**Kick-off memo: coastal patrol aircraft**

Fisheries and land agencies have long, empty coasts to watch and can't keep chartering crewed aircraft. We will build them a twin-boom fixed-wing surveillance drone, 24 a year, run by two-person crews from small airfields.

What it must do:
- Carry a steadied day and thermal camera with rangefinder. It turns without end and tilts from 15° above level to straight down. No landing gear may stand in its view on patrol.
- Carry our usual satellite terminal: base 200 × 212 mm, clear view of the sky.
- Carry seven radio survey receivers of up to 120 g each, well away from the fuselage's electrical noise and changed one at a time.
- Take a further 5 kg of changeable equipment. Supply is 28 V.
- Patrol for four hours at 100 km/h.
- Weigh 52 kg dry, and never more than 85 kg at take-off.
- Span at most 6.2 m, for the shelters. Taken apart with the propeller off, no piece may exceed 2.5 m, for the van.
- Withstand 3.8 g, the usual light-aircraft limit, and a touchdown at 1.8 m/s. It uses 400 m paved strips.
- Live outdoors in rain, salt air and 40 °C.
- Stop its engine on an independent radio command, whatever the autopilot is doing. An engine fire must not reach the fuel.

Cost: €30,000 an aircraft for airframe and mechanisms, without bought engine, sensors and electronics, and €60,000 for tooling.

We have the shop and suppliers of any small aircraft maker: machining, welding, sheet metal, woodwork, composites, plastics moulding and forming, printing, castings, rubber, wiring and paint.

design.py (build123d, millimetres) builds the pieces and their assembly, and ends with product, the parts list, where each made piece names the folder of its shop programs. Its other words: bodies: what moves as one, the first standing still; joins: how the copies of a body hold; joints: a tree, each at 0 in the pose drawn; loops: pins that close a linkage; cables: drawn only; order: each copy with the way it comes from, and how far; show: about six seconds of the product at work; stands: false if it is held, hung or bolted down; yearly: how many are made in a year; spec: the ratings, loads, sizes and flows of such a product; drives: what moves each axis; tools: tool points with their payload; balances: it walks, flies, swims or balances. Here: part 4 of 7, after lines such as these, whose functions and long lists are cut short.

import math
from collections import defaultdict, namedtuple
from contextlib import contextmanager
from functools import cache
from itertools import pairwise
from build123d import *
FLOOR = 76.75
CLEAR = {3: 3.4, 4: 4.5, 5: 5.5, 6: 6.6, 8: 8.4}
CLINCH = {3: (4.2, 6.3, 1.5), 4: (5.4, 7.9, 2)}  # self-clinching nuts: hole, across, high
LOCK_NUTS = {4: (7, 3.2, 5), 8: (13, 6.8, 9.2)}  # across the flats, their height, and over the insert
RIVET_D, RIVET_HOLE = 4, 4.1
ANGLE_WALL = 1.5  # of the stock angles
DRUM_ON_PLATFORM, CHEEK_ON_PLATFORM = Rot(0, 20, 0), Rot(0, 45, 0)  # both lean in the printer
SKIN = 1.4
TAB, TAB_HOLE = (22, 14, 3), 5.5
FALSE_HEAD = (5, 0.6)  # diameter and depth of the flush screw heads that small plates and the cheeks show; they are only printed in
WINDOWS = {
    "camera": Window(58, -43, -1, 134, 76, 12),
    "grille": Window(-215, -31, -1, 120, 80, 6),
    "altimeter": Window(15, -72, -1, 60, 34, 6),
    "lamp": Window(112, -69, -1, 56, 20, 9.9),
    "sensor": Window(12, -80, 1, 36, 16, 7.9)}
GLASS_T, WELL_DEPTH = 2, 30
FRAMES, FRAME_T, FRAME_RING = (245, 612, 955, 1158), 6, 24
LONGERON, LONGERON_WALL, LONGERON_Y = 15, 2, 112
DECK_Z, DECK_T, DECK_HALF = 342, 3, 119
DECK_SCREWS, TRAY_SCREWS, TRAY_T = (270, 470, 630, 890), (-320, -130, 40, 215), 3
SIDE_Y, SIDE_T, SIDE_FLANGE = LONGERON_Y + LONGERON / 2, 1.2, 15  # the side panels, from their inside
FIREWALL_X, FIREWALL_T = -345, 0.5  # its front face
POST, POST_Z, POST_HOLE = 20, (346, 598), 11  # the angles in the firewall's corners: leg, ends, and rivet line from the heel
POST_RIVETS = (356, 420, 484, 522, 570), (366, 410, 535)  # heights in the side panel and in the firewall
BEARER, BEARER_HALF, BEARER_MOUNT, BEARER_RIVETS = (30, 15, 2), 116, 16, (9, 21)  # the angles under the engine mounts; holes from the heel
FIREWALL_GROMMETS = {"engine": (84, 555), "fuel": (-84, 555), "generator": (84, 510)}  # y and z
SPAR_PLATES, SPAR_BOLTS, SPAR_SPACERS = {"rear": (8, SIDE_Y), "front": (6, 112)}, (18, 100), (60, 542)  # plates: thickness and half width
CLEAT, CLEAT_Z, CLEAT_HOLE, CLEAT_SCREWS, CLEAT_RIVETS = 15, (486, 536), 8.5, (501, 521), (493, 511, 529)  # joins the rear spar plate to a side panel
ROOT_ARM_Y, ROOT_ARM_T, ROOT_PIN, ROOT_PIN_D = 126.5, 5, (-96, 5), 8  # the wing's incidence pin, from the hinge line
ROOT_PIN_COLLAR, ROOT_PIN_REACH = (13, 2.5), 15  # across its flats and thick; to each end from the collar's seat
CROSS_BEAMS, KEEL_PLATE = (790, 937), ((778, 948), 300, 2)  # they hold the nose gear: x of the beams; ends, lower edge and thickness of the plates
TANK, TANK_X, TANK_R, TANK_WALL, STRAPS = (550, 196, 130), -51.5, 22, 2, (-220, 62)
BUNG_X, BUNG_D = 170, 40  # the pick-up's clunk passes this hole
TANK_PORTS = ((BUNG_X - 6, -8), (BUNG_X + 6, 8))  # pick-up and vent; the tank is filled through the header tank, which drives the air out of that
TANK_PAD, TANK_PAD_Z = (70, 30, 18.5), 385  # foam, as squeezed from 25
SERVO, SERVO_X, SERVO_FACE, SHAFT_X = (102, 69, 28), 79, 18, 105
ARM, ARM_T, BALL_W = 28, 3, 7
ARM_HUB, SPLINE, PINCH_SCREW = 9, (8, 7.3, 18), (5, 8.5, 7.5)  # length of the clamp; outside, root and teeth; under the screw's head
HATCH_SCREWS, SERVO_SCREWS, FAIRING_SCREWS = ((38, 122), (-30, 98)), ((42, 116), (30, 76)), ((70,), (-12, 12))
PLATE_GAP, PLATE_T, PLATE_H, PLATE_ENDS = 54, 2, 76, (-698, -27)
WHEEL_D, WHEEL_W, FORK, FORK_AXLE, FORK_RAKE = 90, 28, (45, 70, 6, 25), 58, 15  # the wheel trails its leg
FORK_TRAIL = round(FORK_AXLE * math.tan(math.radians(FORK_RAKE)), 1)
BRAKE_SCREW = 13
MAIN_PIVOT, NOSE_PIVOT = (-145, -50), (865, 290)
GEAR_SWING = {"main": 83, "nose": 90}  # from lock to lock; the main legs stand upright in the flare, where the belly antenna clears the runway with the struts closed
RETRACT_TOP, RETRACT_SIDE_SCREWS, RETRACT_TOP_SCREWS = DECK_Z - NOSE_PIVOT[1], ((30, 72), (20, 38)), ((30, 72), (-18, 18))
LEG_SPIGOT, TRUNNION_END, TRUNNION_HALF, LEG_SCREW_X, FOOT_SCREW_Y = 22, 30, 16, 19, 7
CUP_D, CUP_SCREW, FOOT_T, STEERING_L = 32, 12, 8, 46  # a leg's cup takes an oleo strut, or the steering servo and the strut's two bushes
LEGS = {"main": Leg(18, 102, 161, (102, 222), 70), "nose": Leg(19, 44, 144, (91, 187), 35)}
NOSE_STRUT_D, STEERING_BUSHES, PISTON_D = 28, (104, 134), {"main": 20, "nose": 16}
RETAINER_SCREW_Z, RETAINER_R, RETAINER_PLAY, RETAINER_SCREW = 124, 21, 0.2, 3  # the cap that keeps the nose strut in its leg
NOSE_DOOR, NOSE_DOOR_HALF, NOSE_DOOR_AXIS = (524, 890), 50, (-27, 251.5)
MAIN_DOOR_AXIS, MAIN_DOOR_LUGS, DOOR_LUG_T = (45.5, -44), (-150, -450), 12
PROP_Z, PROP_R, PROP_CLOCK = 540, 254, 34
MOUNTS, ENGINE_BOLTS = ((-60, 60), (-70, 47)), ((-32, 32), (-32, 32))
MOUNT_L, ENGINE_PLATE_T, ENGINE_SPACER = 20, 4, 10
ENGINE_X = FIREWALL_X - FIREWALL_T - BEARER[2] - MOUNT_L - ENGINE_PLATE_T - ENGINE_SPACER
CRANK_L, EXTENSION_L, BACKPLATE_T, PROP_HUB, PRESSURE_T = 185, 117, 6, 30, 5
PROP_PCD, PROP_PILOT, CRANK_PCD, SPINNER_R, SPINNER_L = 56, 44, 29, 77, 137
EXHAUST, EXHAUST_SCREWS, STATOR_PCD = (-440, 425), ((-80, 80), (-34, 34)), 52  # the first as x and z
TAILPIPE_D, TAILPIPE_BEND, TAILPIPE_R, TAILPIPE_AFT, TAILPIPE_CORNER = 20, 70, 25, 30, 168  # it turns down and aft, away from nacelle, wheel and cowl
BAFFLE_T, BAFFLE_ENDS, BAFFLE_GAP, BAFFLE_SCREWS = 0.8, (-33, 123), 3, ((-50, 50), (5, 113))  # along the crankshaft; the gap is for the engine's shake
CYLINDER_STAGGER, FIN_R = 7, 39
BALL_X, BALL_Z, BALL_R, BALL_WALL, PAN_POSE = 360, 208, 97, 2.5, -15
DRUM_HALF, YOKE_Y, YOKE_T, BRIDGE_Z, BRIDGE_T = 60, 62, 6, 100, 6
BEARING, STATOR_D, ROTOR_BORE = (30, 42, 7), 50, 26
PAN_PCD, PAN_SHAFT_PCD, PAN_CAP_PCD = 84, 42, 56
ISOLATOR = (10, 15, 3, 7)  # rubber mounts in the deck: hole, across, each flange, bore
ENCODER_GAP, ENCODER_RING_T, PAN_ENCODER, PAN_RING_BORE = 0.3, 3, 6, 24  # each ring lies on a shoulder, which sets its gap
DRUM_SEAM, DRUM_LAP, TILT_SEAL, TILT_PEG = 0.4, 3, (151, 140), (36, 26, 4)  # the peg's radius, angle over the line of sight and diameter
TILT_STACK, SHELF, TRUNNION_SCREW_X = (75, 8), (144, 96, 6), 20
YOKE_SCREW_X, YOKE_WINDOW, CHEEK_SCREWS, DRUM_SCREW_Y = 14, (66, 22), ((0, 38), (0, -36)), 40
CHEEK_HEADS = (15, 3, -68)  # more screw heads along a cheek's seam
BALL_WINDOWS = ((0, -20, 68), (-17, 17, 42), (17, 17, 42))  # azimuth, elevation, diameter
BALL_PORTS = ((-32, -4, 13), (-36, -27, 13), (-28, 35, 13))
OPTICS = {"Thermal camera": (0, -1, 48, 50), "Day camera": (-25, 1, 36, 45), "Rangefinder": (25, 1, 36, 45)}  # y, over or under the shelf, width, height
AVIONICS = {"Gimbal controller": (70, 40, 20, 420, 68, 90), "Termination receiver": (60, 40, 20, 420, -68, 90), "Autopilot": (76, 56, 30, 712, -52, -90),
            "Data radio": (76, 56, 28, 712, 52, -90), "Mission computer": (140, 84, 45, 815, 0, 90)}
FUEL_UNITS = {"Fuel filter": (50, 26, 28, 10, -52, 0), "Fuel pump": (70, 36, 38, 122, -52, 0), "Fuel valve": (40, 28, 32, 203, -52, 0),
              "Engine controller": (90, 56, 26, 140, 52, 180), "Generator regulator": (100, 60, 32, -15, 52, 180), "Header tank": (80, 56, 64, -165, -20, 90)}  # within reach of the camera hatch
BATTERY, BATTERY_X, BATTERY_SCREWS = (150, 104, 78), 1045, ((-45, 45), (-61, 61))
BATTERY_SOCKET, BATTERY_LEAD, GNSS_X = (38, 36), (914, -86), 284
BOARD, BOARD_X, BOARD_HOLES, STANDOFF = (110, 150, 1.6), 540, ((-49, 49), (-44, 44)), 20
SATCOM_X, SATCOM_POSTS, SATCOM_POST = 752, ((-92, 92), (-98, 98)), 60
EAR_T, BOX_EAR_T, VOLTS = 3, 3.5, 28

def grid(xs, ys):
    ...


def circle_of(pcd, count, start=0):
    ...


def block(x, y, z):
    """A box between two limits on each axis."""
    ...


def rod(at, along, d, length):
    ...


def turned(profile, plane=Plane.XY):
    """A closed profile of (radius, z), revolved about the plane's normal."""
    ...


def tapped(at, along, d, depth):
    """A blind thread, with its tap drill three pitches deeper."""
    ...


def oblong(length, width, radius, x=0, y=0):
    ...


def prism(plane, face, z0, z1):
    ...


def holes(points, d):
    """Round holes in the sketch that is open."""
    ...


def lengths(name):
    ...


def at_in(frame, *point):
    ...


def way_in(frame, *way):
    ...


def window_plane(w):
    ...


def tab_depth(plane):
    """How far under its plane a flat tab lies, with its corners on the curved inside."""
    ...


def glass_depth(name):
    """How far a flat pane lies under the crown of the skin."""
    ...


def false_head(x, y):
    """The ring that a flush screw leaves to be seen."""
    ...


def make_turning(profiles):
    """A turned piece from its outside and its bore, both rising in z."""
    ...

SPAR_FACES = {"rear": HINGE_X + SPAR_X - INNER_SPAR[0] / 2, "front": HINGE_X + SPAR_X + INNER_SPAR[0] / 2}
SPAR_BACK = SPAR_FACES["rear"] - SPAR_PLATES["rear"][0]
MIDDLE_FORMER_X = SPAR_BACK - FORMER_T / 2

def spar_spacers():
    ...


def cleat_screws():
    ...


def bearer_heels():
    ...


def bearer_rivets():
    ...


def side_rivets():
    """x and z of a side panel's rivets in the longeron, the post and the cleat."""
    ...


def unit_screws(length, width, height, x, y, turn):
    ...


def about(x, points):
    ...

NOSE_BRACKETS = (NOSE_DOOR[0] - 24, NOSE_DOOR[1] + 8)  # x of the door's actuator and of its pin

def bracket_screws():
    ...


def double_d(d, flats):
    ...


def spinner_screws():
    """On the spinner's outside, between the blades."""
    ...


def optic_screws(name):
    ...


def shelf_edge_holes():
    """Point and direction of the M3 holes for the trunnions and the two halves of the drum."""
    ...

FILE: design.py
@cache
def make_shelf():
    """Carries the optics between the trunnions"""
    with BuildPart() as shelf:
        with BuildSketch():
            Rectangle(*SHELF[:2])
            add([oblong(18, 20, 4, 0, side * SHELF[1] / 2) for side in (1, -1)] + [oblong(60, 72, 8, end * 66) for end in (1, -1)], mode=Mode.SUBTRACT)
            holes([p for name in OPTICS for p in optic_screws(name)], CLEAR[3])
        extrude(amount=SHELF[2] / 2, both=True)
        add([tapped(at, along, 3, 8) for at, along in shelf_edge_holes()], mode=Mode.SUBTRACT)
    return shelf.part


def ball_plane(azimuth, elevation, d):
    """The face of a window's rim."""
    way = way_in(Rot(0, 0, azimuth) * Rot(0, -elevation, 0), 1, 0, 0)
    return Plane(way * round(math.sqrt(BALL_R ** 2 - (d / 2) ** 2) + 1.5, 1), z_dir=way)


def ball(r):
    """A sphere with its poles on the tilt axis."""
    return Rot(90, 0, 0) * Rot(0, 0, 90) * Solid.make_sphere(r)


@cache
def make_drum(end):
    """The front or rear half of the part of the ball that tilts."""
    with BuildPart() as drum:
        add(ball(BALL_R) & block((end * DRUM_SEAM / 2, end * 100), (-DRUM_HALF, DRUM_HALF), (-100, 100)))
        add(ball(BALL_R - BALL_WALL) & block((-end, end * 100), (BALL_WALL - DRUM_HALF, DRUM_HALF - BALL_WALL), (-100, 100)), mode=Mode.SUBTRACT)
        add(rod((0, -70, 0), (0, 1, 0), 34, 140), mode=Mode.SUBTRACT)
        for y in (DRUM_SCREW_Y, -DRUM_SCREW_Y):
            add(rod((end * SHELF[0] / 2, y, 0), (end, 0, 0), 10, 20) & ball(BALL_R - 1))
            add([rod((end * (SHELF[0] / 2 + x), y, 0), (end, 0, 0), d, 25) for x, d in ((0, CLEAR[3]), (6, 6.4))], mode=Mode.SUBTRACT)
        if end > 0:
            for x0, x1, depth in ((DRUM_SEAM / 2, DRUM_LAP, BALL_WALL - 0.5), (-DRUM_LAP, DRUM_LAP, BALL_WALL + 0.2)):  # the lip that laps under the rear half, on sealant
                add((ball(BALL_R - depth) & block((x0, x1), (depth - DRUM_HALF, DRUM_HALF - depth), (-100, 100))) - (ball(BALL_R - BALL_WALL - 1.4) + block((-9, 9), (-70, 70), (-80, 80))))
            reach, angle, d = TILT_PEG  # meets the yoke arm just past each end of the tilt
            add(Rot(0, -angle, 0) * rod((reach, DRUM_HALF - 1, 0), (0, 1, 0), d, YOKE_T + 1))
            for window in BALL_WINDOWS + BALL_PORTS:
                plane, r = ball_plane(*window), window[2] / 2
                add(turned([(0, -7), (r + 1.8, -7), (r + 1.8, -1), (r + 1, 0), (0, 0)], plane))
                add(turned([(0, -9), (r - 2, -9), (r - 2, -3), (r, -3), (r, 12), (0, 12)], plane), mode=Mode.SUBTRACT)
        add(DRUM_ON_PLATFORM * drum.part, mode=Mode.REPLACE)
    return drum.part


@cache
def make_cheek():
    """Covers a yoke arm with its motor or encoder; in the arm's own frame."""
    centre, inside = Pos(0, 0, -YOKE_Y), Pos(0, 0, -YOKE_Y) * Solid.make_sphere(BALL_R - BALL_WALL + 0.5)
    with BuildPart() as cheek:
        add(centre * Solid.make_sphere(BALL_R) & block((-90, 90), (-90, 90), (-1, 50)))
        add(inside, mode=Mode.SUBTRACT)
        add(block((-0.4, 0.4), (-90, 90), (-2, 50)) - centre * Rot(0, 90, 0) * Solid.make_cylinder(BALL_R - 0.5, 2, Plane.XY.offset(-1)), mode=Mode.SUBTRACT)  # the seam
        add([prism(Plane.XY, false_head(0, y), 0, 50) - centre * Rot(0, 90, 0) * Solid.make_sphere(BALL_R - FALSE_HEAD[1] - 0.2) for y in CHEEK_HEADS], mode=Mode.SUBTRACT)
        add([block((-20.5, 20.5), (50, 100), (-2, YOKE_T + 0.5)), block((-5, 5), (50, 100), (-2, YOKE_T + 7))], mode=Mode.SUBTRACT)
        for x, y in CHEEK_SCREWS:
            add(rod((x, y, YOKE_T), (0, 0, 1), 10, 30) & centre * Solid.make_sphere(BALL_R - 1))
            add([rod((x, y, YOKE_T + z), (0, 0, 1), d, 30) for z, d in ((0, CLEAR[3]), (14, 6.4))], mode=Mode.SUBTRACT)
        add(CHEEK_ON_PLATFORM * cheek.part, mode=Mode.REPLACE)
    return cheek.part


@cache
def make_disc(d, thickness):
    with BuildPart() as disc:
        add(rod((0, 0, 0), (0, 0, 1), d, thickness))
    return disc.part


@cache
def make_power_board():
    """Fuses the branches and carries the stop relay; both sides have a conformal coat"""
    with BuildPart() as board:
        with BuildSketch():
            Rectangle(*BOARD[:2])
            holes(grid(*BOARD_HOLES), 3.2)
        extrude(amount=BOARD[2])
    return board.part


# ---------------------------------------------------------------- bought parts

HEADS = {"ISO4762": {3: (5.5, 3, 2.5), 4: (7, 4, 3), 5: (8.5, 5, 4), 6: (10, 6, 5), 8: (13, 8, 6)},
         "ISO7380": {3: (5.7, 1.65, 2), 4: (7.6, 2.2, 2.5), 5: (9.5, 2.75, 3), 6: (10.5, 3.3, 4)}, "TAPPING": {2.9: (5.5, 2.4, 2)}}  # across, high, key


def hexagon(flats, z0, z1):
    return prism(Plane.XY, Face(Wire.make_polygon([(x, y, 0) for x, y in circle_of(flats / math.cos(math.pi / 6), 6)])), z0, z1)


@cache
def make_screw(standard, d, length):
    across, high, key = HEADS[standard][d]
    r = across / 2
    head = [(r, 0.9 * high), (r - 0.1 * high, high)] if standard == "ISO4762" else [(r, 0.2 * high), (0.82 * r, 0.62 * high), (0.48 * r, high)]
    with BuildPart() as screw:
        add(turned([(0, -length), (0.38 * d, -length), (d / 2, 0.12 * d - length), (d / 2, 0), (r, 0), *head, (0, high)]))
        add(hexagon(key, 0.45 * high, high), mode=Mode.SUBTRACT)
    return screw.part


def make_ring(outside, bore, length):
    return make_turning((((outside / 2, 0), (outside / 2, length)), ((bore / 2, 0), (bore / 2, length))))


def make_bush():
    return make_turning((((4, -3), (4, 0), (6, 0), (6, 1)), ((3.03, -3), (3.03, 1))))


@cache
def make_standoff(d, flats, length, stud):
    with BuildPart() as standoff:
        add([hexagon(flats, 0, length), rod((0, 0, 0), (0, 0, -1), d, stud)])
        add(rod((0, 0, length), (0, 0, -1), d, 2 * d), mode=Mode.SUBTRACT)
    return standoff.part


def make_clinch_nut(d):
    shank, across, high = CLINCH[d]
    return make_turning((((shank / 2, -0.9), (shank / 2, 0), (across / 2, 0), (across / 2, high)), ((d / 2, -0.9), (d / 2, high))))


@cache
def make_lock_nut(d):
    flats, nut_high, high = LOCK_NUTS[d]
    r = flats / 2 - 0.2
    with BuildPart() as nut:
        add([hexagon(flats, 0, nut_high), turned([(0, nut_high - 0.2), (r, nut_high - 0.2), (r, high - 0.6), (r - 0.5, high), (0, high)])])
        add(rod((0, 0, 0), (0, 0, 1), d, high), mode=Mode.SUBTRACT)
    return nut.part


@cache
def make_incidence_pin():
    """A lock nut draws its collar against the root arm, so that it can neither rock nor walk."""
    r, reach = ROOT_PIN_D / 2, ROOT_PIN_REACH
    with BuildPart() as pin:
        add([turned([(0, -reach), (r - 0.8, -reach), (r, 0.8 - reach), (r, 1), (r - 0.01, 1), (r - 0.01, reach - 3), (r - 1, reach), (0, reach)]), hexagon(ROOT_PIN_COLLAR[0], 0, ROOT_PIN_COLLAR[1])])
    return pin.part


@cache
def make_blind_rivet(grip):
    """As set, with the head of its mandrel."""
    r = RIVET_D / 2
    return make_turning((((1.4, -grip - 5), (2.2, -grip - 4), (2.9, -grip - 1.6), (2.9, -grip), (r, -grip), (r, 0), (4.2, 0), (4.2, 0.6), (2.7, 1.4), (1.2, 1.7)), ()))


@cache
def make_grommet(hole, bore, panel):
    """Pushed in from above, tapered lip first; the panel lies between z = 0 and -panel."""
    r, lip = hole / 2, min(1.25, (hole - bore) / 4)
    outside = ((r - 0.4, -panel - 2), (r + lip, -panel - 0.6), (r + lip, -panel), (r, -panel), (r, 0), (r + 2.5, 0), (r + 2.5, 1.2), (r + 1.7, 2))
    return make_turning((outside, ((bore / 2, -panel - 2), (bore / 2, 2)) if bore else ()))


@cache
def make_bung():
    """Each of its bores takes a hose barb."""
    with BuildPart() as bung:
        add(make_grommet(BUNG_D, 0, TANK_WALL))
        add([rod((x - BUNG_X, y, -10), (0, 0, 1), 7, 20) for x, y in TANK_PORTS], mode=Mode.SUBTRACT)
    return bung.part


def servo_holes():
    return [(x - SHAFT_X, y) for x, y in grid(*SERVO_SCREWS)]


@cache
def make_servo():
    """From the pushrod's plane, y along the shaft."""
    with BuildPart() as case:
        with Locations((SERVO_X - SHAFT_X, SERVO_FACE + SERVO[1] / 2, 0)):
            Box(*SERVO)
        fillet(case.edges().filter_by(Axis.Y), 4)
        add(rod((-20, SERVO_FACE + SERVO[1], 4), (0, 1, 0), 10, 4))  # socket
        add([rod((0, SERVO_FACE, 0), (0, 1, 0), 10.06, 10)] + [rod((x, y, -15), (0, 0, 1), 4, 30) for x, y in servo_holes()], mode=Mode.SUBTRACT)
    return case.part


def spline():
    outside, root, teeth = SPLINE
    return Face(Wire.make_polygon([(x, y, 0) for pair in zip(circle_of(outside, teeth), circle_of(root, teeth, 180 / teeth)) for x, y in pair]))


@cache
def make_servo_shaft():
    seat = BALL_W / 2 + ARM_HUB
    with BuildPart() as shaft:
        add([rod((0, seat, 0), (0, 1, 0), 10, SERVO_FACE + 9.9 - seat), prism(Plane.XZ, spline(), -seat, -BALL_W / 2 - 0.2)])
        add(rod((0, 0, 0), (0, 1, 0), 4, 14), mode=Mode.SUBTRACT)
    return shaft.part


@cache
def make_servo_arm():
    """Slit, and drawn tight on the spline by a screw, so that it has no play."""
    face, (x, y, z) = BALL_W / 2, PINCH_SCREW
    with BuildPart() as arm:
        add([rod((0, face, 0), (0, 1, 0), 14, ARM_HUB), block((-x, x), (face, face + ARM_HUB), (0, z + 3.5)), prism(Plane.XZ, oblong(10, ARM + 10, 4.9, 0, -ARM / 2), -face - ARM_T, -face)])
        add([prism(Plane.XZ, spline(), -20, 0), block((-0.5, 0.5), (0, 20), (0, 20)), rod((0, 0, -ARM), (0, 1, 0), 3, 10)], mode=Mode.SUBTRACT)
        add([rod((0, y, z), (1, 0, 0), CLEAR[3], 10), rod((0, y, z), (-1, 0, 0), 3, 10)], mode=Mode.SUBTRACT)
    return arm.part


@cache
def make_link_eye():
    with BuildPart() as eye:
        add([rod((0, -2.2, 0), (0, 1, 0), 12, 4.4), rod((4, 0, 0), (1, 0, 0), 4, 4), rod((7, 0, 0), (1, 0, 0), 6.4, 14)])
        add([Rot(90, 0, 0) * Solid.make_sphere(4.23), rod((11, 0, 0), (1, 0, 0), 4, 10)], mode=Mode.SUBTRACT)
    return eye.part


@cache
def make_link_ball():
    with BuildPart() as link:
        add(Rot(90, 0, 0) * Solid.make_sphere(4.2) & block((-5, 5), (-BALL_W / 2, BALL_W / 2), (-5, 5)))
        add(rod((0, -5, 0), (0, 1, 0), 3.05, 10), mode=Mode.SUBTRACT)
    return link.part


def retract_holes():
    """Point and direction of its M4 threads."""
    return ([((x, side * PLATE_GAP / 2, z), (0, -side, 0)) for x, z in grid(*RETRACT_SIDE_SCREWS) for side in (1, -1)]
            + [((x, y, RETRACT_TOP), (0, 0, -1)) for x, y in grid(*RETRACT_TOP_SCREWS)])


@cache
def make_retract():
    """From the pivot; the leg lies along -x when it is up."""
    with BuildPart() as case:
        add(block((-20, 85), (-PLATE_GAP / 2, PLATE_GAP / 2), (-14, RETRACT_TOP)))
        chamfer(case.edges().filter_by(Axis.Y).group_by(Axis.X)[0], 8)
        add([block((-25, 21), (-14.2, 14.2), (-20, 19)), block((40, 90), (-30, 30), (-20, 6)), rod((0, -24, 0), (0, 1, 0), 12.06, 48)], mode=Mode.SUBTRACT)
        add([rod(at, along, 4, 8) for at, along in retract_holes()], mode=Mode.SUBTRACT)
    return case.part


@cache
def make_retract_trunnion():
    with BuildPart() as trunnion:
        add([rod((0, -14, 0), (0, 1, 0), 24, 28), block((-TRUNNION_END, 0), (-14, 14), (-TRUNNION_HALF, TRUNNION_HALF)), rod((0, -23.8, 0), (0, 1, 0), 12, 47.6)])
        add([rod((-4, 0, 0), (-1, 0, 0), LEG_SPIGOT, 30), rod((-LEG_SCREW_X, 0, 0), (0, 0, 1), 4, 20), rod((-LEG_SCREW_X, 0, 0), (0, 0, -1), CLEAR[4], 20)], mode=Mode.SUBTRACT)
    return trunnion.part


@cache
def make_wheel():
    r, half = WHEEL_D / 2, WHEEL_W / 2
    with BuildPart() as wheel:
        with BuildSketch(Plane.XZ):
            with Locations((r - 11, 0)):
                RectangleRounded(22, WHEEL_W, 10)
            Polygon((6.05, -half + 2), (12, -half + 2), (12, -6), (r - 16, -6), (r - 16, 9), (20, 9), (20, 3), (6.05, 3), align=None)
        revolve(axis=Axis.Z)
    return wheel.part


FORK_INSIDE = FORK[0] / 2 - FORK[2]


@cache
def make_wheel_hub(braked):
    """A screw through the fork takes the brake's torque, and keeps a plain hub from turning."""
    drum = [(6, 3.2), (19, 3.2), (19, 13), (8, 13)] if braked else [(6, 3.2), (8, 3.2)]
    with BuildPart() as hub:
        add(turned([(3.05, -FORK_INSIDE), (8, -FORK_INSIDE), (8, -12.2), (6, -12.2), *drum, (8, FORK_INSIDE), (3.05, FORK_INSIDE)]))
        add(prism(Plane.XY, oblong(8, 12, 3.9, 0, BRAKE_SCREW - 2), 8, FORK_INSIDE))
        add(rod((0, BRAKE_SCREW, FORK_INSIDE), (0, 0, -1), 4, 8), mode=Mode.SUBTRACT)
    return hub.part


def cup_threads():
    """Of a unit in a leg's cup, from the cup's floor."""
    return [((0, side * CUP_D / 2, CUP_SCREW), (0, -side, 0), 4, 7) for side in (1, -1)]


def foot_threads():
    """Of the flange that carries a fork, from its face."""
    return [((0, side * FOOT_SCREW_Y, 0), (0, 0, -1), 5, 7) for side in (1, -1)]


@cache
def make_steering_servo():
    """Its socket is sunk in its side."""
    with BuildPart() as case:
        add(rod((0, 0, 0), (0, 0, 1), CUP_D, STEERING_L))
        add([rod((0, 0, STEERING_L), (0, 0, -1), 8.06, 8), rod((CUP_D / 2, 0, CUP_SCREW), (-1, 0, 0), 9, 6)] + [rod(*hole) for hole in cup_threads()], mode=Mode.SUBTRACT)
    return case.part


@cache
def make_steering_shaft():
    """Its spline turns the strut."""
    with BuildPart() as shaft:
        add([rod((0, 0, STEERING_L - 7.9), (0, 0, 1), 8, 8.4), prism(Plane.XY, spline(), STEERING_L + 0.5, STEERING_L + 11)])
    return shaft.part


def make_steering_bush(flanged):
    r, bore = CUP_D / 2 + 0.03, NOSE_STRUT_D / 2 + 0.03
    return make_turning((((r, 0), (r, 10), *((LEGS["nose"].radius, z) for z in (10, 12) if flanged)), ((bore, 0), (bore, 10 + 2 * flanged))))


def oleo_foot(kind):
    """From the pivot to the face that carries the fork, fully out."""
    return LEGS[kind].strut[1] + LEGS[kind].stroke + FOOT_T


@cache
def make_oleo_case(kind):
    """From the pivot. The nose gear's turns in its bushes, and its collar takes the landing to the leg, past the servo."""
    (z0, z1), stroke, end, piston = LEGS[kind].strut, LEGS[kind].stroke, LEGS[kind].end, PISTON_D[kind] / 2
    r = (CUP_D if kind == "main" else NOSE_STRUT_D) / 2
    collar = [(r, end + 2.05), (r + 4, end + 2.05), (r + 4, end + 6), (r, end + 6)] * (kind == "nose")
    with BuildPart() as case:
        add(turned([(0, z0), (r, z0), *collar, (r, z1), (piston + 0.03, z1), (piston + 0.03, z1 - 12), (piston + 1.5, z1 - 12), (piston + 1.5, z1 - stroke - 19), (0, z1 - stroke - 19)]))
        if kind == "main":
            add([Pos(0, 0, z0) * rod(*hole) for hole in cup_threads()], mode=Mode.SUBTRACT)
        else:
            add(prism(Plane.XY, spline(), z0, z0 + 12), mode=Mode.SUBTRACT)
    return case.part


@cache
def make_oleo_piston(kind):
    """Fully out; the splines that keep it from turning are inside the unit."""
    r, head = PISTON_D[kind] / 2, -LEGS[kind].stroke - FOOT_T - 12
    with BuildPart() as piston:
        add(turned([(0, head - 6), (r + 1.45, head - 6), (r + 1.45, head), (r, head), (r, -FOOT_T), (12, -FOOT_T), (12, 0), (0, 0)]))
        add([rod(*hole) for hole in foot_threads()], mode=Mode.SUBTRACT)
    return piston.part


def make_door_actuator():
    return make_turning((((6, 0), (6, 38)), ((2.03, 0), (2.03, 8), (0, 8), (0, 38))))


@cache
def make_door_shaft():
    with BuildPart() as shaft:
        add([prism(Plane.XY, double_d(4, 3), -DOOR_LUG_T, 0), rod((0, 0, -0.4), (0, 0, 1), 4, 8.3)])
    return shaft.part


MUFFLER_Z, MUFFLER_Y, EXHAUST_PAD = ENGINE_X - EXHAUST[0], PROP_Z - EXHAUST[1], 46


def engine_holes():
    """Point, direction, diameter and depth of its threads."""
    return ([((x, y, 0), (0, 0, 1), 6, 13) for x, y in grid(*ENGINE_BOLTS)] + [((x, y, 140), (0, 0, -1), 4, 12) for x, y in circle_of(STATOR_PCD, 4, 45)]
            + [((x, EXHAUST_PAD, MUFFLER_Z + z), (0, -1, 0), 5, 9) for x, z in grid(*EXHAUST_SCREWS)] + [((x, 0, z), (0, 1, 0), 4, 8) for x, z in grid(*BAFFLE_SCREWS)])


@cache
def make_engine():
    fins = [p for k in range(12) for p in ((27, 52 + 6.5 * k), (FIN_R, 52 + 6.5 * k), (FIN_R, 54 + 6.5 * k), (27, 54 + 6.5 * k))]
    with BuildPart() as engine:
        add([prism(Plane.XY, oblong(80, 80, 8), 0, 14), turned([(0, 10), (42, 10), (42, 108), (31, 122), (31, 140), (0, 140)])])
        for side in (1, -1):
            add(turned([(0, 30), (30, 30), (30, 50), (27, 50), *fins, (27, 128), (12, 132), (8, 132), (8, 143), (0, 143)], Plane((0, 0, MUFFLER_Z + CYLINDER_STAGGER * side), z_dir=(side, 0, 0))))
            add(block((side * 70, side * 90), (20, EXHAUST_PAD), (MUFFLER_Z - 41, MUFFLER_Z + 41)))
        add([block((x / 2, x * 1.12), (0, 10), (z - 5, z + 5)) for x, z in grid(*BAFFLE_SCREWS)])  # lugs for the baffle
        add(turned([(0, 30), (16, 30), (16, 56), (28, 56), (28, 74), (22, 78), (0, 78)], Plane((0, 0, MUFFLER_Z), z_dir=(0, -1, 0))))  # throttle body and air filter
        add([rod((0, 0, 140), (0, 0, -1), 25.06, 30)] + [rod(*hole) for hole in engine_holes()], mode=Mode.SUBTRACT)
    return engine.part


@cache
def make_crankshaft():
    face = CRANK_L - 3
    with BuildPart() as crank:
        add(turned([(0, 110.1), (12.5, 110.1), (12.5, 166), (19, 168), (19, face), (6, face), (6, face + 10), (0, face + 10)]))
        add([rod((x, y, face), (0, 0, -1), 5, 11) for x, y in circle_of(CRANK_PCD, 6)], mode=Mode.SUBTRACT)
    return crank.part


@cache
def make_generator_stator():
    with BuildPart() as stator:
        add(turned([(20, 140), (31, 140), (31, 148), (42, 148), (42, 172), (31, 172), (31, 160), (20, 160)]))
        add([rod((x, y, 140), (0, 0, 1), CLEAR[4], 20) for x, y in circle_of(STATOR_PCD, 4, 45)], mode=Mode.SUBTRACT)
    return stator.part


@cache
def make_generator_rotor():
    with BuildPart() as rotor:
        add(turned([(6.02, CRANK_L), (48, CRANK_L), (48, 148), (42.7, 148), (42.7, CRANK_L - 3), (6.02, CRANK_L - 3)]))
        add([rod((x, y, CRANK_L - 3), (0, 0, 1), d, 3) for d, points in ((CLEAR[5], circle_of(CRANK_PCD, 6)), (16, circle_of(64, 6))) for x, y in points], mode=Mode.SUBTRACT)
    return rotor.part


@cache
def make_muffler():
    start, corner = Vector(100, MUFFLER_Y, MUFFLER_Z), Vector(TAILPIPE_CORNER, MUFFLER_Y, MUFFLER_Z)
    mouth = corner + way_in(Rot(TAILPIPE_AFT, 0, 0) * Rot(0, 0, TAILPIPE_BEND), 23, 0, 0)
    with BuildPart() as muffler:
        with BuildLine() as path:
            FilletPolyline(start, corner, mouth, radius=TAILPIPE_R)
        with BuildSketch(Plane(start, z_dir=(1, 0, 0))):
            Circle(TAILPIPE_D / 2)
            Circle(TAILPIPE_D / 2 - 1, mode=Mode.SUBTRACT)
        sweep(path=path.wire())
        add(rod(start, (-1, 0, 0), 56, 200))
        for x in EXHAUST_SCREWS[0]:
            add([rod((x, EXHAUST_PAD, MUFFLER_Z), (0, 1, 0), 22, 50), block((x - 12, x + 12), (EXHAUST_PAD, EXHAUST_PAD + 4), (MUFFLER_Z - 41, MUFFLER_Z + 41))])
        add([rod((x, EXHAUST_PAD, MUFFLER_Z + z), (0, 1, 0), CLEAR[5], 4) for x, z in grid(*EXHAUST_SCREWS)], mode=Mode.SUBTRACT)
    return muffler.part


@cache
def make_buffer():
    with BuildPart() as buffer:
        add(rod((0, 0, 0), (0, 0, 1), 25, MOUNT_L))
        add([rod((0, 0, 0), (0, 0, 1), 6, 6.5), rod((0, 0, MOUNT_L), (0, 0, -1), 6, 6.5)], mode=Mode.SUBTRACT)
    return buffer.part


BLADE = ((32, 26, 16, 34), (56, 36, 13, 36), (90, 55, 10, 37), (135, 74, 8, 35), (180, 76, 6, 28), (215, 58, 4.5, 24), (242, 34, 3, 22), (PROP_R, 14, 2, 21))  # radius, chord, thickness, pitch angle


@cache
def make_propeller():
    sections = [Plane.YZ.offset(r) * Pos(0, PROP_HUB / 2) * Rot(0, 0, pitch) * Wire([Edge.make_ellipse(width / 2, thick / 2)]) for r, width, thick, pitch in BLADE[::-1]]
    blade = Solid.make_loft(sections)
    with BuildPart() as propeller:
        add([rod((0, 0, 0), (0, 0, 1), 72, PROP_HUB)] + [Rot(0, 0, 120 * k) * blade for k in range(3)])
        add([rod((0, 0, 0), (0, 0, 1), PROP_PILOT, 5), rod((0, 0, 0), (0, 0, 1), 12, PROP_HUB)] + [rod((x, y, 0), (0, 0, 1), 5.2, PROP_HUB) for x, y in circle_of(PROP_PCD, 6, 30)], mode=Mode.SUBTRACT)
    return propeller.part


@cache
def make_spinner():
    ogive = lambda wall: [((SPINNER_R - wall) * (1 - t ** 2.4) ** 0.6, 8 + (SPINNER_L - 8 - 2 * wall) * t) for t in (0, 0.2, 0.4, 0.6, 0.75, 0.88, 0.96, 1)]
    with BuildPart() as spinner:
        with BuildSketch(Plane.XZ):
            with BuildLine():
                Spline(*ogive(0), tangents=((0, 1), (-1, 0.3)))
                Spline(*ogive(2), tangents=((0, 1), (-1, 0.5)))
                Polyline(ogive(0)[0], (SPINNER_R, -3), (SPINNER_R - 2, -3), ogive(2)[0])
                Line(ogive(0)[-1], ogive(2)[-1])
            make_face()
        revolve(axis=Axis.Z)
        add([Rot(0, 0, 120 * k) * prism(Plane.YZ, oblong(50, 64, 14, 0, 8), 50, 90) for k in range(3)], mode=Mode.SUBTRACT)
        add([p * rod((0, 0, -4), (0, 0, 1), CLEAR[3], 6) for p in spinner_screws()], mode=Mode.SUBTRACT)
    return spinner.part


@cache
def make_bearing_ring(outer):
    bore, outside, width = BEARING
    middle = (bore + outside) / 4
    with BuildPart() as ring:
        with BuildSketch(Plane.XZ) as section:
            with Locations(((outside / 2 + middle + 0.9) / 2 if outer else (bore / 2 + middle - 0.9) / 2, width / 2)):
                Rectangle(outside / 2 - middle - 0.9, width)
            chamfer(section.vertices(), 0.3)
            holes([(middle, width / 2)], 3.1)
        revolve(axis=Axis.Z)
    return ring.part


@cache
def make_bearing_balls():
    middle = (BEARING[0] + BEARING[1]) / 4
    with BuildPart() as balls:
        add(turned([(middle - 0.5, 2.9), (middle + 0.5, 2.9), (middle + 0.5, 5.3), (middle - 0.5, 5.3)]))
        with Locations((0, 0, BEARING[2] / 2)), PolarLocations(middle, 22):
            Sphere(1.5)
    return balls.part


@cache
def make_circlip():
    with BuildPart() as clip:
        with BuildSketch():
            with Locations((0, 0.7)):
                Circle(17.1)
            add([oblong(4, 8, 0.5, x, -15) for x in (4.1, -4.1)])
            holes([(0, 0)], 28.6)
            add(oblong(4.2, 20, 0.5, 0, -15), mode=Mode.SUBTRACT)
            holes(grid((4.1, -4.1), (-16.8,)), 2)
        extrude(amount=1.5)
    return clip.part


@cache
def make_stator(stack):
    r = STATOR_D / 2
    with BuildPart() as stator:
        add(turned([(17.5, 0), (18.8, 0), (18.8, -3), (20, -4), (22.2, -4), (r - 1.6, -3), (r - 1.6, 0), (r, 0), (r, stack), (r - 1.6, stack), (r - 1.6, stack + 3), (22.2, stack + 4),
                    (20, stack + 4), (18.8, stack + 3), (18.8, stack), (17.5, stack)]))
        with Locations((0, 0, stack / 2)), PolarLocations(17.5, 18):
            Box(2.4, 1.2, stack, mode=Mode.SUBTRACT)
    return stator.part


def make_rotor(stack):
    return make_turning((((16.9, -2), (16.9, stack + 2)), ((ROTOR_BORE / 2, -2), (ROTOR_BORE / 2, stack + 2))))


def make_slip_ring():
    return make_turning((((6.2, -14), (6.2, 0), (11, 0), (11, 2.4), (6.2, 2.4), (6.2, 8)), ((3.93, -14), (3.93, -8), (0, -8), (0, 8))))


def make_slip_rotor():
    return make_turning((((8.95, -22), (8.95, -16), (3.9, -16), (3.9, -8.1)), ()))


def make_isolator():
    """One of a pair, from the middle of the deck."""
    hole, across, bore, seat, high = ISOLATOR[0] / 2, ISOLATOR[1] / 2, ISOLATOR[3] / 2, DECK_T / 2, DECK_T / 2 + ISOLATOR[2]
    return make_turning((((hole, 0), (hole, seat), (across, seat), (across, high - 1), (across - 1, high)), ((bore, 0), (bore, high))))


def make_isolator_sleeve():
    """The screw is tightened on it, and the rubber is squeezed no further."""
    low, high, r = -ISOLATOR[2], DECK_T + ISOLATOR[2], ISOLATOR[3] / 2 + 0.1
    return make_turning((((r, low), (r, high), (ISOLATOR[1] / 2, high), (ISOLATOR[1] / 2, high + 1)), ((2.6, low), (2.6, high + 1))))


def make_tilt_encoder():
    """Its rim stands on the stator's shoulder in the yoke arm."""
    r, face = STATOR_D / 2, ENCODER_RING_T - 2 + ENCODER_GAP
    return make_turning((((r, 0), (r, face + 5)), ((r - 2, 0), (r - 2, face), (13.5, face), (13.5, face + 5))))


@cache
def make_optic(name):
    """From the face that lies on the shelf; it stands so that the drum balances on the tilt axis."""
    y, over, width, height = OPTICS[name]
    with BuildPart() as optic:
        add(block((-56, 22), (-width / 2, width / 2), (0, over * height)))
        chamfer(optic.edges().filter_by(Axis.X), 3)
        add(turned([(0, 0), (width / 2 - 4, 0), (width / 2 - 4, 12), (width / 2 - 1, 16), (width / 2 - 1, 36), (width / 2 - 3, 36), (width / 2 - 4, 33), (0, 35)], Plane((22, 0, over * (height / 2 + 1)), z_dir=(1, 0, 0))))
        add([rod((x, sy - y, 0), (0, 0, over), 3, 6) for x, sy in optic_screws(name)], mode=Mode.SUBTRACT)
    return optic.part


@cache
def make_unit(length, width, height):
    """A box with two ears and its socket on the -y side."""
    with BuildPart() as unit:
        extrude(oblong(length, width, 4), height, dir=(0, 0, 1))
        extrude(oblong(length + 20, 14, 4), BOX_EAR_T, dir=(0, 0, 1))
        add(rod((0, -width / 2, height / 2), (0, -1, 0), 12, 5))
        add([rod((end * (length / 2 + 5), 0, 0), (0, 0, 1), CLEAR[3], BOX_EAR_T) for end in (1, -1)], mode=Mode.SUBTRACT)
    return unit.part


AIR_NIPPLES = (-18, 18)  # pitot and static, beside the autopilot's socket


@cache
def make_autopilot():
    length, width, height = AVIONICS["Autopilot"][:3]
    with BuildPart() as autopilot:
        add([make_unit(length, width, height)] + [rod((x, -width / 2, height / 2), (0, -1, 0), 2.8, 8) for x in AIR_NIPPLES])
    return autopilot.part


@cache
def make_battery():
    with BuildPart() as battery:
        extrude(oblong(*BATTERY[:2], 8), BATTERY[2], dir=(0, 0, 1))
        extrude(oblong(104, 136, 5), EAR_T, dir=(0, 0, 1))
        add(rod((-BATTERY[0] / 2, *BATTERY_SOCKET), (-1, 0, 0), 16, 6))
        add([rod((x, y, 0), (0, 0, 1), CLEAR[4], EAR_T) for x, y in grid(*BATTERY_SCREWS)], mode=Mode.SUBTRACT)
    return battery.part


@cache
def make_satcom():
    """A steered dish on its base."""
    with BuildPart() as terminal:
        extrude(oblong(200, 212, 8), EAR_T, dir=(0, 0, 1))
        add([turned([(0, 0), (80, 0), (80, 24), (30, 30), (18, 34), (18, 84), (0, 84)]),
             turned([(0, -8), (26, -5), (52, 4), (75, 18), (74, 20), (51, 7), (26, -2), (3, -4), (3, 40), (10, 40), (10, 44), (0, 44)], Plane((6, 0, 96), z_dir=(0.6, 0, 1)))])
        add([rod((0, 0, 70), (0, 0, 1), 16, 22)])
        add([rod((x, y, 0), (0, 0, 1), CLEAR[4], EAR_T) for x, y in grid(*SATCOM_POSTS)], mode=Mode.SUBTRACT)
    return terminal.part


@cache
def make_side_camera():
    with BuildPart() as camera:
        extrude(oblong(70, 46, 5), -12, dir=(0, 0, 1))
        add(turned([(0, 0), (22, 0), (22, 17), (19, 17), (17, 13), (0, 16)]))
        add([rod((x, 0, 0), (0, 0, -1), 3, 6) for x in (30, -30)], mode=Mode.SUBTRACT)
    return camera.part


@cache
def make_box(length, width, height):
    with BuildPart() as box:
        extrude(oblong(length, width, 2), height, dir=(0, 0, 1))
    return box.part


@cache
def make_lamp(d, high, spigot=10, deep=7):
    """A dome on a spigot."""
    with BuildPart() as lamp:
        with BuildSketch(Plane.XZ):
            with BuildLine():
                Polyline((0, high), (0, -deep), (spigot / 2, -deep), (spigot / 2, 0), (d / 2, 0), (d / 2, high - 0.45 * d))
                ThreePointArc((d / 2, high - 0.45 * d), (0.35 * d, high - 0.13 * d), (0, high))
            make_face()
        revolve(axis=Axis.Z)
    return lamp.part


@cache
def make_blade(height, root, tip, rake):
    """A blade antenna on its spigot."""
    sections = [Pos(-rake * t, 0, height * t) * Wire([Edge.make_ellipse(c / 2, c / 7)]) for t, c in ((0, root), (0.3, root * 0.92), (0.7, (root + 1.6 * tip) / 2.4), (0.96, tip), (1, tip * 0.6))]
    with BuildPart() as blade:
        add([Solid.make_loft(sections), rod((0, 0, -8), (0, 0, 1), 10, 9)])
    return blade.part


@cache
def make_wick():
    with BuildPart() as wick:
        add([block((-18, 5.8), (-3.8, 3.8), (-6, 6)), rod((-18, 0, 0), (-1, 0, 0), 5, 14)])
    return wick.part


def make_barb():
    """Pushed into the tank's bung, which it squeezes by a seventh; it takes a hose at each end."""
    tail = [(2, 11), (2.4, 11), (2, 15), (2.4, 15), (1.8, 19)]
    outside = [(r, -z) for r, z in tail[::-1]] + [(4.6, -8), (4.6, -7.2), (4, -7.2), (4, 0), (7, 0), (7, 3), (2, 3)] + tail
    return make_turning((tuple(outside), ((1.4, -19), (1.4, 19))))


@cache
def make_strap():
    """Round the tank and under the tray."""
    with BuildPart() as strap:
        for grow, mode in ((1.1, Mode.ADD), (0.05, Mode.SUBTRACT)):
            outline = oblong(TANK[1] + 2 * grow, TANK[2] + 2 * grow, TANK_R + grow, 0, TANK[2] / 2) + oblong(TANK[1] + 2 * grow, 60 + 2 * grow, 0.04 + grow, 0, 30 - TRAY_T)
            add(prism(Plane.YZ, outline, -12.5, 12.5), mode=mode)
    return strap.part


PROBE = (((8, 4), (8, 150), (7, 160), (8.5, 164), (8.5, 180), (6, 188), (2, 191)), ())

BOOM_LAMP = (((15, -8), (15.5, 0), (17, 0), (16, 12), (11, 16), (11, 36), (8, 45), (3, 49)), ())
POD_PROBE = (((5, -7), (5, 0), (15, 0), (15, 6), (12, 8), (12, 26), (9, 34), (3, 38)), ())
STATIC = (((1, -18), (1.4, -15), (1.1, -15), (1.1, -10), (3.9, -10), (3.9, 0), (6, 0), (6, 0.8)), ((0.6, -18), (0.6, 0.8)))
HOSE_TAIL = ((1.8, -10), (2.4, -6), (2, -6), (2, 0))
FILLER = ((*((r, z - 16) for r, z in HOSE_TAIL), (5.9, -16), (5.9, 0), (10, 0), (10, 3), (8, 4)), ((1.4, -26), (1.4, -14), (3, -14), (3, 4)))
PANEL_SWITCH = (((5.9, -16), (5.9, 0), (10, 0), (10, 3), (8, 4)), ())
KEY_SWITCH = (((13, -26), (13, -SKIN - 0.9), (5.9, -SKIN - 0.9), (5.9, 4), (5, 5)), ())
VENT_PORT = ((*((r, z - 10) for r, z in HOSE_TAIL), (3.9, -10), (3.9, 0), (6, 0), (6, 0.8)), ((1.4, -20), (1.4, 0.8)))
ICE_SENSOR = (((5, -6), (5, 0.4)), ())


# ---------------------------------------------------------------- where each copy goes, in the order of assembly

PLACES, BODIES = defaultdict(list), defaultdict(list, airframe=[])
JOINS, JOINTS, DRIVES, LOOPS, CABLES, ORDER = [], [], [], [], [], []
BENCHES = [ORDER]
X, Y, Z = Vector(1, 0, 0), Vector(0, 1, 0), Vector(0, 0, 1)
ACROSS = Plane.YZ.location  # a flat piece that stands across x
RIB = Rot(90, 0, 0)  # a flat piece that stands across y
SIDES = {1: "Left", -1: "Right"}


@contextmanager
def bench(name):
    """What is put inside is built aside, as a group."""
    BENCHES.append([])
    yield "@" + name
    ORDER.append({"group": name, "steps": BENCHES.pop()})


def facing(at, way):
    return Plane(at, z_dir=way).location


def numbers(vector):
    return [round(v, 4) + 0 for v in vector]


class Jig:
    """Places copies in one frame; with side -1, in its mirror image. `flip` is the axis that a piece is symmetric across; one that has its own hand takes y."""

    def __init__(self, frame=Location(), side=1, body="airframe"):
        self.frame, self.side, self.body = frame, side, body

    def __call__(self, local=Location(), body=None):
        return Jig(self.frame * (local.location if isinstance(local, Plane) else local), self.side, body or self.body)

    def at(self, *point):
        p = at_in(self.frame, *point)
        return Vector(p.X, p.Y * self.side, p.Z - FLOOR)

    def way(self, way):
        return (self.at(*way) - self.at(0, 0, 0)).normalized()

    def place(self, piece, local=Location(), glue=(), flip="y"):
        jig, turned_over = self(local), lambda axis: self.side if flip == axis else 1
        PLACES[piece].append(Plane(jig.at(0, 0, 0), x_dir=jig.way(X) * turned_over("x"), z_dir=jig.way(Z) * turned_over("z")).location)
        copy = f"{piece}-{len(PLACES[piece])}"
        BODIES[self.body].append(copy)
        self.join([copy], glue)
        return copy

    def join(self, copies, others, how="glue"):
        JOINS.extend([a, b, how] for a in copies for b in ([others] if isinstance(others, str) else others))

    def lead_in(self, copies, *moves):
        """By several straight moves, from their place outward."""
        BENCHES[-1].append({"put": list(copies), "path": [numbers(self.way(move) * Vector(move).length) for move in moves]})

    def bring(self, copies, way=None, travel=60):
        copies = [copies] if isinstance(copies, str) else list(copies)
        BENCHES[-1].append({"put": copies, "from": numbers(self.way(way)), "travel": round(travel)} if BENCHES[-1] and way else {"put": copies})

    def put(self, piece, local=Location(), way=None, travel=60, glue=(), flip="y"):
        copy = self.place(piece, local, glue, flip)
        self.bring(copy, way, travel)
        return copy

    def jointed(self, piece, name, way, travel, glue, flip="y"):
        """The lengths of a fairing from the rear, each bonded to the one before."""
        copies = []
        for which in lengths(name)[::-1]:
            copies.append(self.put(f"{piece} {which}", way=way, travel=travel, glue=glue + copies[-1:], flip=flip))
        return copies

    def plate(self, piece, local=Location(), way=None, travel=60, glue=()):
        return self.put(piece, local, way, travel, glue, "z")

    def screws(self, piece, points, way=Z, beyond=()):
        """Heads at the points, driven from that way; `beyond` are the moves that bring them there from outside."""
        copies, travel = [self.place(piece, facing(p, way)) for p in points], int(piece.split("x")[-1].split(".")[0]) + 4
        if beyond:
            self.lead_in(copies, way * travel, *beyond)
        else:
            self.bring(copies, way, travel)

    def rivets(self, grip, points, way):
        """Heads at the points, set from that way."""
        self.bring([self.place(f"Blind rivet, grip {grip:g}", facing(p, way)) for p in points], way, 14)

    def clinch(self, d, points, way, sheet):
        nuts = [self.place(f"Clinch nut M{d}", facing(p, way)) for p in points]
        self.join(nuts, sheet, "press")
        self.bring(nuts, way, 10)

    def hinge(self, name, on, way, limits=None, by=None, rated=None, peak=None, speed=None, **more):
        """This jig's body turns about its origin; with `by`, a motor drives it."""
        joint = {"name": name, "type": "hinge", "on": on, "moves": self.body, "at": numbers(self.at(0, 0, 0)), "axis": numbers(self.way(way) * self.side), **more}
        JOINTS.append(joint | ({"range": list(limits)} if limits else {}))
        if by:
            DRIVES.append({"joint": name, "by": list(by), "rated": rated, "peak": peak, "speed": speed})

    def points(self, *points):
        return [(self.body, self.at(*p)) for p in points]


def cable(d, *runs, finish="black rubber"):
    points = [p for run in runs for p in run]
    ways = [((points[min(k + 1, len(points) - 1)][1] - p).normalized() if k < len(points) - 1 else Vector()) + ((p - points[k - 1][1]).normalized() if k else Vector()) for k, (body, p) in enumerate(points)]
    CABLES.append({"d": d, "finish": finish, "through": [[body, numbers(p), numbers(way.normalized())] for (body, p), way in zip(points, ways)]})


AIRFRAME = Jig()
DECK_TOP, TANK_TOP = DECK_Z + DECK_T, DECK_Z + TRAY_T + TANK[2]


def fit_units(units, z, up):
    for name, (*size, x, y, turn) in units.items():
        AIRFRAME.put(name, Pos(x, y, z) * Rot(0, 0, turn) * Rot(0, 0 if up > 0 else 180, 0), Z * up, 60)
    AIRFRAME.screws("Button screw M3x6", [(x, y, z + up * BOX_EAR_T) for unit in units.values() for x, y in unit_screws(*unit)], Z * up)


def fit_side(side):
    """A side panel with its longeron, post and cleat, built aside."""
    jig, word, outside = Jig(side=side), SIDES[side], SIDE_Y + SIDE_T
    heel = lambda x, along: Plane((x, side * SIDE_Y, 0), x_dir=along, z_dir=Z).location
    with bench(f"{word.lower()} side") as group:
        panel = AIRFRAME.put(f"{word} side panel", Pos(0, outside if side > 0 else -SIDE_Y, 0) * RIB)
        longeron = jig.put(f"{word} longeron", Pos(0, LONGERON_Y, DECK_Z - LONGERON / 2), -Y, 20, panel)
        AIRFRAME.put(f"{word} firewall post", heel(FIREWALL_X, -Y if side > 0 else X), Y * -side, 30, panel)
        AIRFRAME.put("Spar cleat", heel(SPAR_BACK, -X) * (Location() if side > 0 else Pos(0, 0, sum(CLEAT_Z)) * Rot(180, 0, 0)), Y * -side, 30, panel)
        for rivets, wall in zip(side_rivets(), (LONGERON_WALL, ANGLE_WALL, ANGLE_WALL)):
            jig.rivets(SIDE_T + wall, [(x, outside, z) for x, z in rivets], Y)
    return group, longeron, panel


def fit_frame():
    """Frames on two side beams, with deck, tank, spar plates and firewall."""
    jig = AIRFRAME
    frames = {FRAMES[0]: jig.plate("Frame 1", Pos(FRAMES[0], 0, 0) * ACROSS)}
    sides, longerons, panels = zip(*(fit_side(side) for side in SIDES))
    for group in sides:
        jig.bring(group, -X, 740)
    jig.join(longerons, frames[FRAMES[0]])
    frames[FRAMES[1]] = jig.plate("Frame 2", Pos(FRAMES[1], 0, 0) * ACROSS, X, 370, longerons)
    with bench("deck") as group:
        deck = jig.plate("Deck", Pos(0, 0, DECK_Z + DECK_T / 2))
        jig.clinch(4, [(x, y, DECK_Z) for x, y in about(BATTERY_X, grid(*BATTERY_SCREWS))], -Z, deck)
        for x, y in about(BALL_X, circle_of(PAN_PCD, 4, 45)):
            rubber = [jig.put("Turret isolator", facing((x, y, DECK_Z + DECK_T / 2), way), way, 20) for way in (Z, -Z)]
            jig.join([jig.put("Isolator sleeve", Pos(x, y, DECK_Z), Z, 20)], rubber, "press")
    jig.lead_in([group], (0, 0, 4), (740, 0, 0))
    jig.screws("Button screw M4x20", [(x, y, DECK_TOP) for x, y in grid(DECK_SCREWS, (LONGERON_Y, -LONGERON_Y))])
    frames[FRAMES[2]] = jig.place("Frame 3", Pos(FRAMES[2], 0, 0) * ACROSS, longerons)
    jig.lead_in([frames[FRAMES[2]]], (12, 0, 0), (0, 0, -3), (220, 0, 0))
    frames[FRAMES[3]] = jig.plate("Frame 4", Pos(FRAMES[3], 0, 0) * ACROSS, X, 30, deck)
    jig.put("Tank pad", Pos(FRAMES[0] - FRAME_T / 2 - TANK_PAD[2], 0, TANK_PAD_Z) * ACROSS, -X, 20, frames[FRAMES[0]])
    jig.plate("Tank tray", Pos(0, 0, DECK_Z + TRAY_T / 2), -X, 620)
    for side in SIDES:
        jig.screws("Button screw M4x20", [(x, side * LONGERON_Y, DECK_Z + TRAY_T) for x in TRAY_SCREWS], Z, (Y * -side * 30, Z * 260))
    tank = jig.put("Fuel tank", Pos(TANK_X, 0, DECK_Z + TRAY_T + TANK[2] / 2), -X, 600)
    for x in STRAPS:
        strap = jig.place("Tank strap", Pos(x, 0, DECK_Z + TRAY_T))
        jig.join([strap], tank, "tie")
        ORDER.append({"put": [strap], "in_place": "tied"})
    bung = jig.put("Tank bung", Pos(BUNG_X, 0, TANK_TOP), Z, 20)
    jig.join([bung], tank, "press")
    for x, y in TANK_PORTS:
        jig.join([jig.put("Hose barb", Pos(x, y, TANK_TOP + 2), Z, 30)], bung, "press")
    fit_units(FUEL_UNITS, DECK_Z, -1)
    rear = jig.plate("Rear spar plate", Pos((SPAR_BACK + SPAR_FACES["rear"]) / 2, 0, 0) * ACROSS, Z, 120)
    jig.screws("Button screw M4x8", [(SPAR_BACK - ANGLE_WALL, y, z) for y, z in cleat_screws()], -X)
    jig.bring([jig.place("Spar spacer", facing((SPAR_FACES["rear"], y, z), X)) for y, z in spar_spacers()], X, 40)
    jig.plate("Front spar plate", Pos(SPAR_FACES["front"] + SPAR_PLATES["front"][0] / 2, 0, 0) * ACROSS, Z, 120)
    jig.screws("Button screw M6x45", [(SPAR_FACES["front"] + SPAR_PLATES["front"][0], y, z) for y, z in spar_spacers()], X)
    frames[MIDDLE_FORMER_X] = jig.plate("Belly former", Pos(MIDDLE_FORMER_X, 0, 0) * ACROSS, -Z, 160, longerons + panels)
    frames[SPAR_BACK] = jig.plate("Roof former", Pos(MIDDLE_FORMER_X, 0, 0) * ACROSS, -X, 20, rear)
    back = FIREWALL_X - FIREWALL_T
    with bench("firewall") as firewall:
        frames[FIREWALL_X] = jig.plate("Firewall", Pos(FIREWALL_X - FIREWALL_T / 2, 0, 0) * ACROSS)
        jig.put("Tank pad", Pos(FIREWALL_X, 0, TANK_PAD_Z) * ACROSS, X, 20, frames[FIREWALL_X])
        jig.bring([jig.place("Firewall grommet", facing((back, y, z), -X)) for y, z in FIREWALL_GROMMETS.values()], -X, 20)
        jig.bring([jig.place("Engine bearer", Plane((back, 0, z), x_dir=Z, z_dir=-Y).location) for z in bearer_heels()], -X, 20)
        mounts = [(y, PROP_Z + z) for y, z in grid(*MOUNTS)]
        jig.bring([jig.place("Engine mount", facing((back - BEARER[2], y, z), -X)) for y, z in mounts], -X, 30)
        jig.screws("Button screw M6x8", [(FIREWALL_X, y, z) for y, z in mounts], X)
    jig.bring(firewall, -X, 40)
    for heights, wall in ((POST_RIVETS[1], 0), (bearer_rivets(), BEARER[2])):
        jig.rivets(wall + FIREWALL_T + ANGLE_WALL, [(back - wall, y, z) for y, z in grid((SIDE_Y - POST_HOLE, POST_HOLE - SIDE_Y), heights)], -X)
    return frames


def fit_gear(jig, name, kind):
    """A retract unit with its leg, strut, fork and wheel, from the pivot."""
    swing, size, word = jig(body=name + " leg"), LEGS[kind], kind.capitalize()
    leg = strut = swing(Plane((0, 0, 0), x_dir=Z, z_dir=-X))
    unit = jig.place("Retract unit"), swing.place("Retract trunnion")
    jig.bring(unit)
    cup = leg.put(f"{word} leg", way=Z, travel=40)
    swing.screws("Cap screw M4x30", [(-LEG_SCREW_X, 0, -TRUNNION_HALF)], -Z)
    swing.hinge(name + " gear", "airframe", -Y, (0, GEAR_SWING[kind]), unit, 6, 12, 15, after={name + " door": 90})
    down = {name + " door": 90, name + " gear": GEAR_SWING[kind]}
    if kind == "nose":
        strut = leg(body="nose strut")
        unit = leg.place("Steering servo", Pos(0, 0, size.floor)), strut.place("Steering shaft", Pos(0, 0, size.floor))
        leg.bring(unit, Z, 110)
        for piece, z in zip(("Steering bush", "Steering thrust bush"), STEERING_BUSHES):
            leg.join([leg.put(piece, Pos(0, 0, z), Z, 50)], cup, "press")
        strut.hinge("steering", leg.body, Z, (-30, 30), unit, 3, 6, 60, after=down)
    fork = leg(Pos(0, 0, oleo_foot(kind)), name + " fork")
    leg.bring([strut.place(f"{word} oleo strut"), fork.place(f"{word} oleo piston")], Z, 70)
    for side in (1, -1):
        leg.screws("Button screw M4x8", [(0, side * size.radius, size.floor + CUP_SCREW)], Y * side)
    if kind == "nose":
        leg.put("Strut retainer", way=Z, travel=100)
        for side in (1, -1):
            leg.screws("Button screw M3x5", [(0, side * RETAINER_R, RETAINER_SCREW_Z)], Y * side)
    JOINTS.append({"name": name + " oleo", "type": "slide", "on": strut.body, "moves": fork.body, "at": numbers(fork.at(0, 0, 0)), "axis": numbers(fork.way(-Z)),
                   "range": [0, size.stroke], "holds_by": "load", "after": down})  # its gas holds it out, and the landing pushes it in
    fork.put("Wheel fork", way=Z, travel=30)
    fork.screws("Button screw M5x12", [(0, y, FORK[2]) for y in (FOOT_SCREW_Y, -FOOT_SCREW_Y)])
    axle = Pos(FORK_TRAIL, 0, FORK_AXLE) * Rot(-90, 0, 0)
    wheel = fork(axle, name + " wheel")
    fork.bring([fork.place(f"{word} wheel hub", axle), wheel.place(f"{word} wheel")], Z, 70)
    fork.screws("Button screw M6x45", [(FORK_TRAIL, -FORK[0] / 2, FORK_AXLE)], -Y)
    fork.screws("Button screw M4x12", [(FORK_TRAIL, FORK[0] / 2, FORK_AXLE - BRAKE_SCREW)], Y)
    wheel.hinge(name + " wheel", fork.body, Z)
    return leg, fork


def fit_door_drive(jig, name, driven_x, pin_x, way, turn, driven_bracket=(), pin_bracket=()):
    """Actuator and pin of a door; the jig lies on its hinge, and the actuator stands that way along x."""
    frame = Pos(driven_x, 0, 0) * Plane((0, 0, 0), x_dir=Y, z_dir=X * way).location
    door = jig(body=name + " door")
    unit = jig.place("Door actuator", frame, driven_bracket), door.place("Door actuator shaft", frame)
    jig.bring(unit, X * way, 36)
    pin = jig.put("Door pin", facing((pin_x, 0, 0), X * -way), X * -way, 32, pin_bracket)
    door.hinge(name + " door", "airframe", X * turn, (0, 90), unit, 0.5, 0.8, 60)
    return unit[0], pin


def fit_nose_gear():
    jig = Jig(Pos(NOSE_PIVOT[0], 0, NOSE_PIVOT[1]))
    with bench("nose gear") as gear:
        leg, fork = fit_gear(jig, "nose", "nose")
        keels = []
        for side in (1, -1):
            keels.append(AIRFRAME.plate("Keel plate", Pos(0, side * (PLATE_GAP + KEEL_PLATE[2]) / 2, 0) * RIB, Y * side, 20))
            jig.screws("Button screw M4x8", [(x, side * (PLATE_GAP / 2 + KEEL_PLATE[2]), z) for x, z in grid(*RETRACT_SIDE_SCREWS)], Y * side)
        AIRFRAME.put("Cross beam", Pos(CROSS_BEAMS[0], 0, DECK_Z - 1.5 * LONGERON), Y, 170, keels)
    jig.bring(gear, -Z, 160)
    AIRFRAME.put("Cross beam", Pos(CROSS_BEAMS[1], 0, DECK_TOP + LONGERON / 2), Z, 60)
    for piece, x, top in zip(("Button screw M4x10", "Button screw M4x25"), RETRACT_TOP_SCREWS[0], (0, LONGERON)):
        jig.screws(piece, [(x, y, RETRACT_TOP + DECK_T + top) for y in RETRACT_TOP_SCREWS[1]])
    for x, top in zip(CROSS_BEAMS, (DECK_TOP, DECK_TOP + LONGERON)):
        AIRFRAME.screws("Button screw M4x40", [(x, y, top) for y in (LONGERON_Y, -LONGERON_Y)])
        AIRFRAME.bring([AIRFRAME.place("Lock nut M4", facing((x, y, top - DECK_T - 2 * LONGERON), -Z)) for y in (LONGERON_Y, -LONGERON_Y)], -Z, 12)
    hinge = Jig(Pos(0, *NOSE_DOOR_AXIS))
    with bench("nose door") as door:
        rear = AIRFRAME(body="nose door").put("Nose door rear")
        AIRFRAME(body="nose door").put("Nose door front", way=X, travel=20, glue=rear)
        unit, pin = fit_door_drive(hinge, "nose", NOSE_DOOR[0] - 0.5, NOSE_DOOR[1] - DOOR_LUG_T + 1, -1, -1)
        hinge.plate("Nose door actuator bracket", Pos(NOSE_BRACKETS[0], 0, 0) * ACROSS, -X, 40, unit)
        hinge.plate("Nose door pin bracket", Pos(NOSE_BRACKETS[1], 0, 0) * ACROSS, X, 40, pin)
    hinge.bring(door, -Z, 140)
    AIRFRAME.screws("Tapping screw 2.9x9.5", [(x, y, DECK_TOP) for x, y in bracket_screws()])
    return leg, fork


def fit_avionics():
    jig = AIRFRAME
    fit_units(AVIONICS, DECK_TOP, 1)
    jig.lead_in([jig.place("Mudguard", glue="Deck-1")], Z * 50, X * -60, Z * 260)
    jig.put("GNSS antenna", Pos(GNSS_X, 0, DECK_TOP), Z, 30, "Deck-1")
    for turn in (180, 0):  # back to back in the nose, where they balance engine and tail
        jig.put("Battery", Pos(BATTERY_X, 0, DECK_TOP + EAR_T) * Rot(turn, 0, 0), Z, 300)
    jig.screws("Button screw M4x12", [(x, y, DECK_TOP + 2 * EAR_T) for x, y in about(BATTERY_X, grid(*BATTERY_SCREWS))])
    for post, piece, screw, x0, points, high, thick in (("Board standoff", "Power board", "Button screw M3x6", BOARD_X, BOARD_HOLES, STANDOFF, BOARD[2]),
                                                       ("Terminal post", "Satellite terminal", "Button screw M4x8", SATCOM_X, SATCOM_POSTS, SATCOM_POST, EAR_T)):
        jig.bring([jig.place(post, Pos(x, y, DECK_TOP)) for x, y in about(x0, grid(*points))], Z, 30)
        jig.put(piece, Pos(x0, 0, DECK_TOP + high), Z, 270)
        jig.screws(screw, [(x, y, DECK_TOP + high + thick) for x, y in about(x0, grid(*points))])
    jig.bring([jig.place("Lock nut M4", facing((x, y, DECK_Z), -Z)) for x, y in about(SATCOM_X, grid(*SATCOM_POSTS))], -Z, 12)


def fit_window(name, skin, unit=None):
    """A bezel with its pane, and what looks through it."""
    jig = AIRFRAME(window_plane(WINDOWS[name]))
    bezel = jig.put(name.capitalize() + " bezel", way=Z, travel=50, glue=skin)
    if name == "camera":
        jig.put(unit, Pos(0, 0, -WELL_DEPTH - 2), -Z, 30)
        jig.screws("Button screw M3x6", [(x, 0, -WELL_DEPTH) for x in (30, -30)])
    elif unit:
        jig.put(unit, Pos(0, 0, -8) * Rot(180, 0, 0), -Z, 20, bezel)
    if name != "grille":
        jig.put(name.capitalize() + " pane", Pos(0, 0, -glass_depth(name) - GLASS_T), Z, 30, bezel)
    return jig


def fit_tabs(planes, skin):
    for plane in planes:
        AIRFRAME(plane).put("Cover tab", Pos(0, 0, -tab_depth(plane) - TAB[2] / 2), -Z, 20, skin)
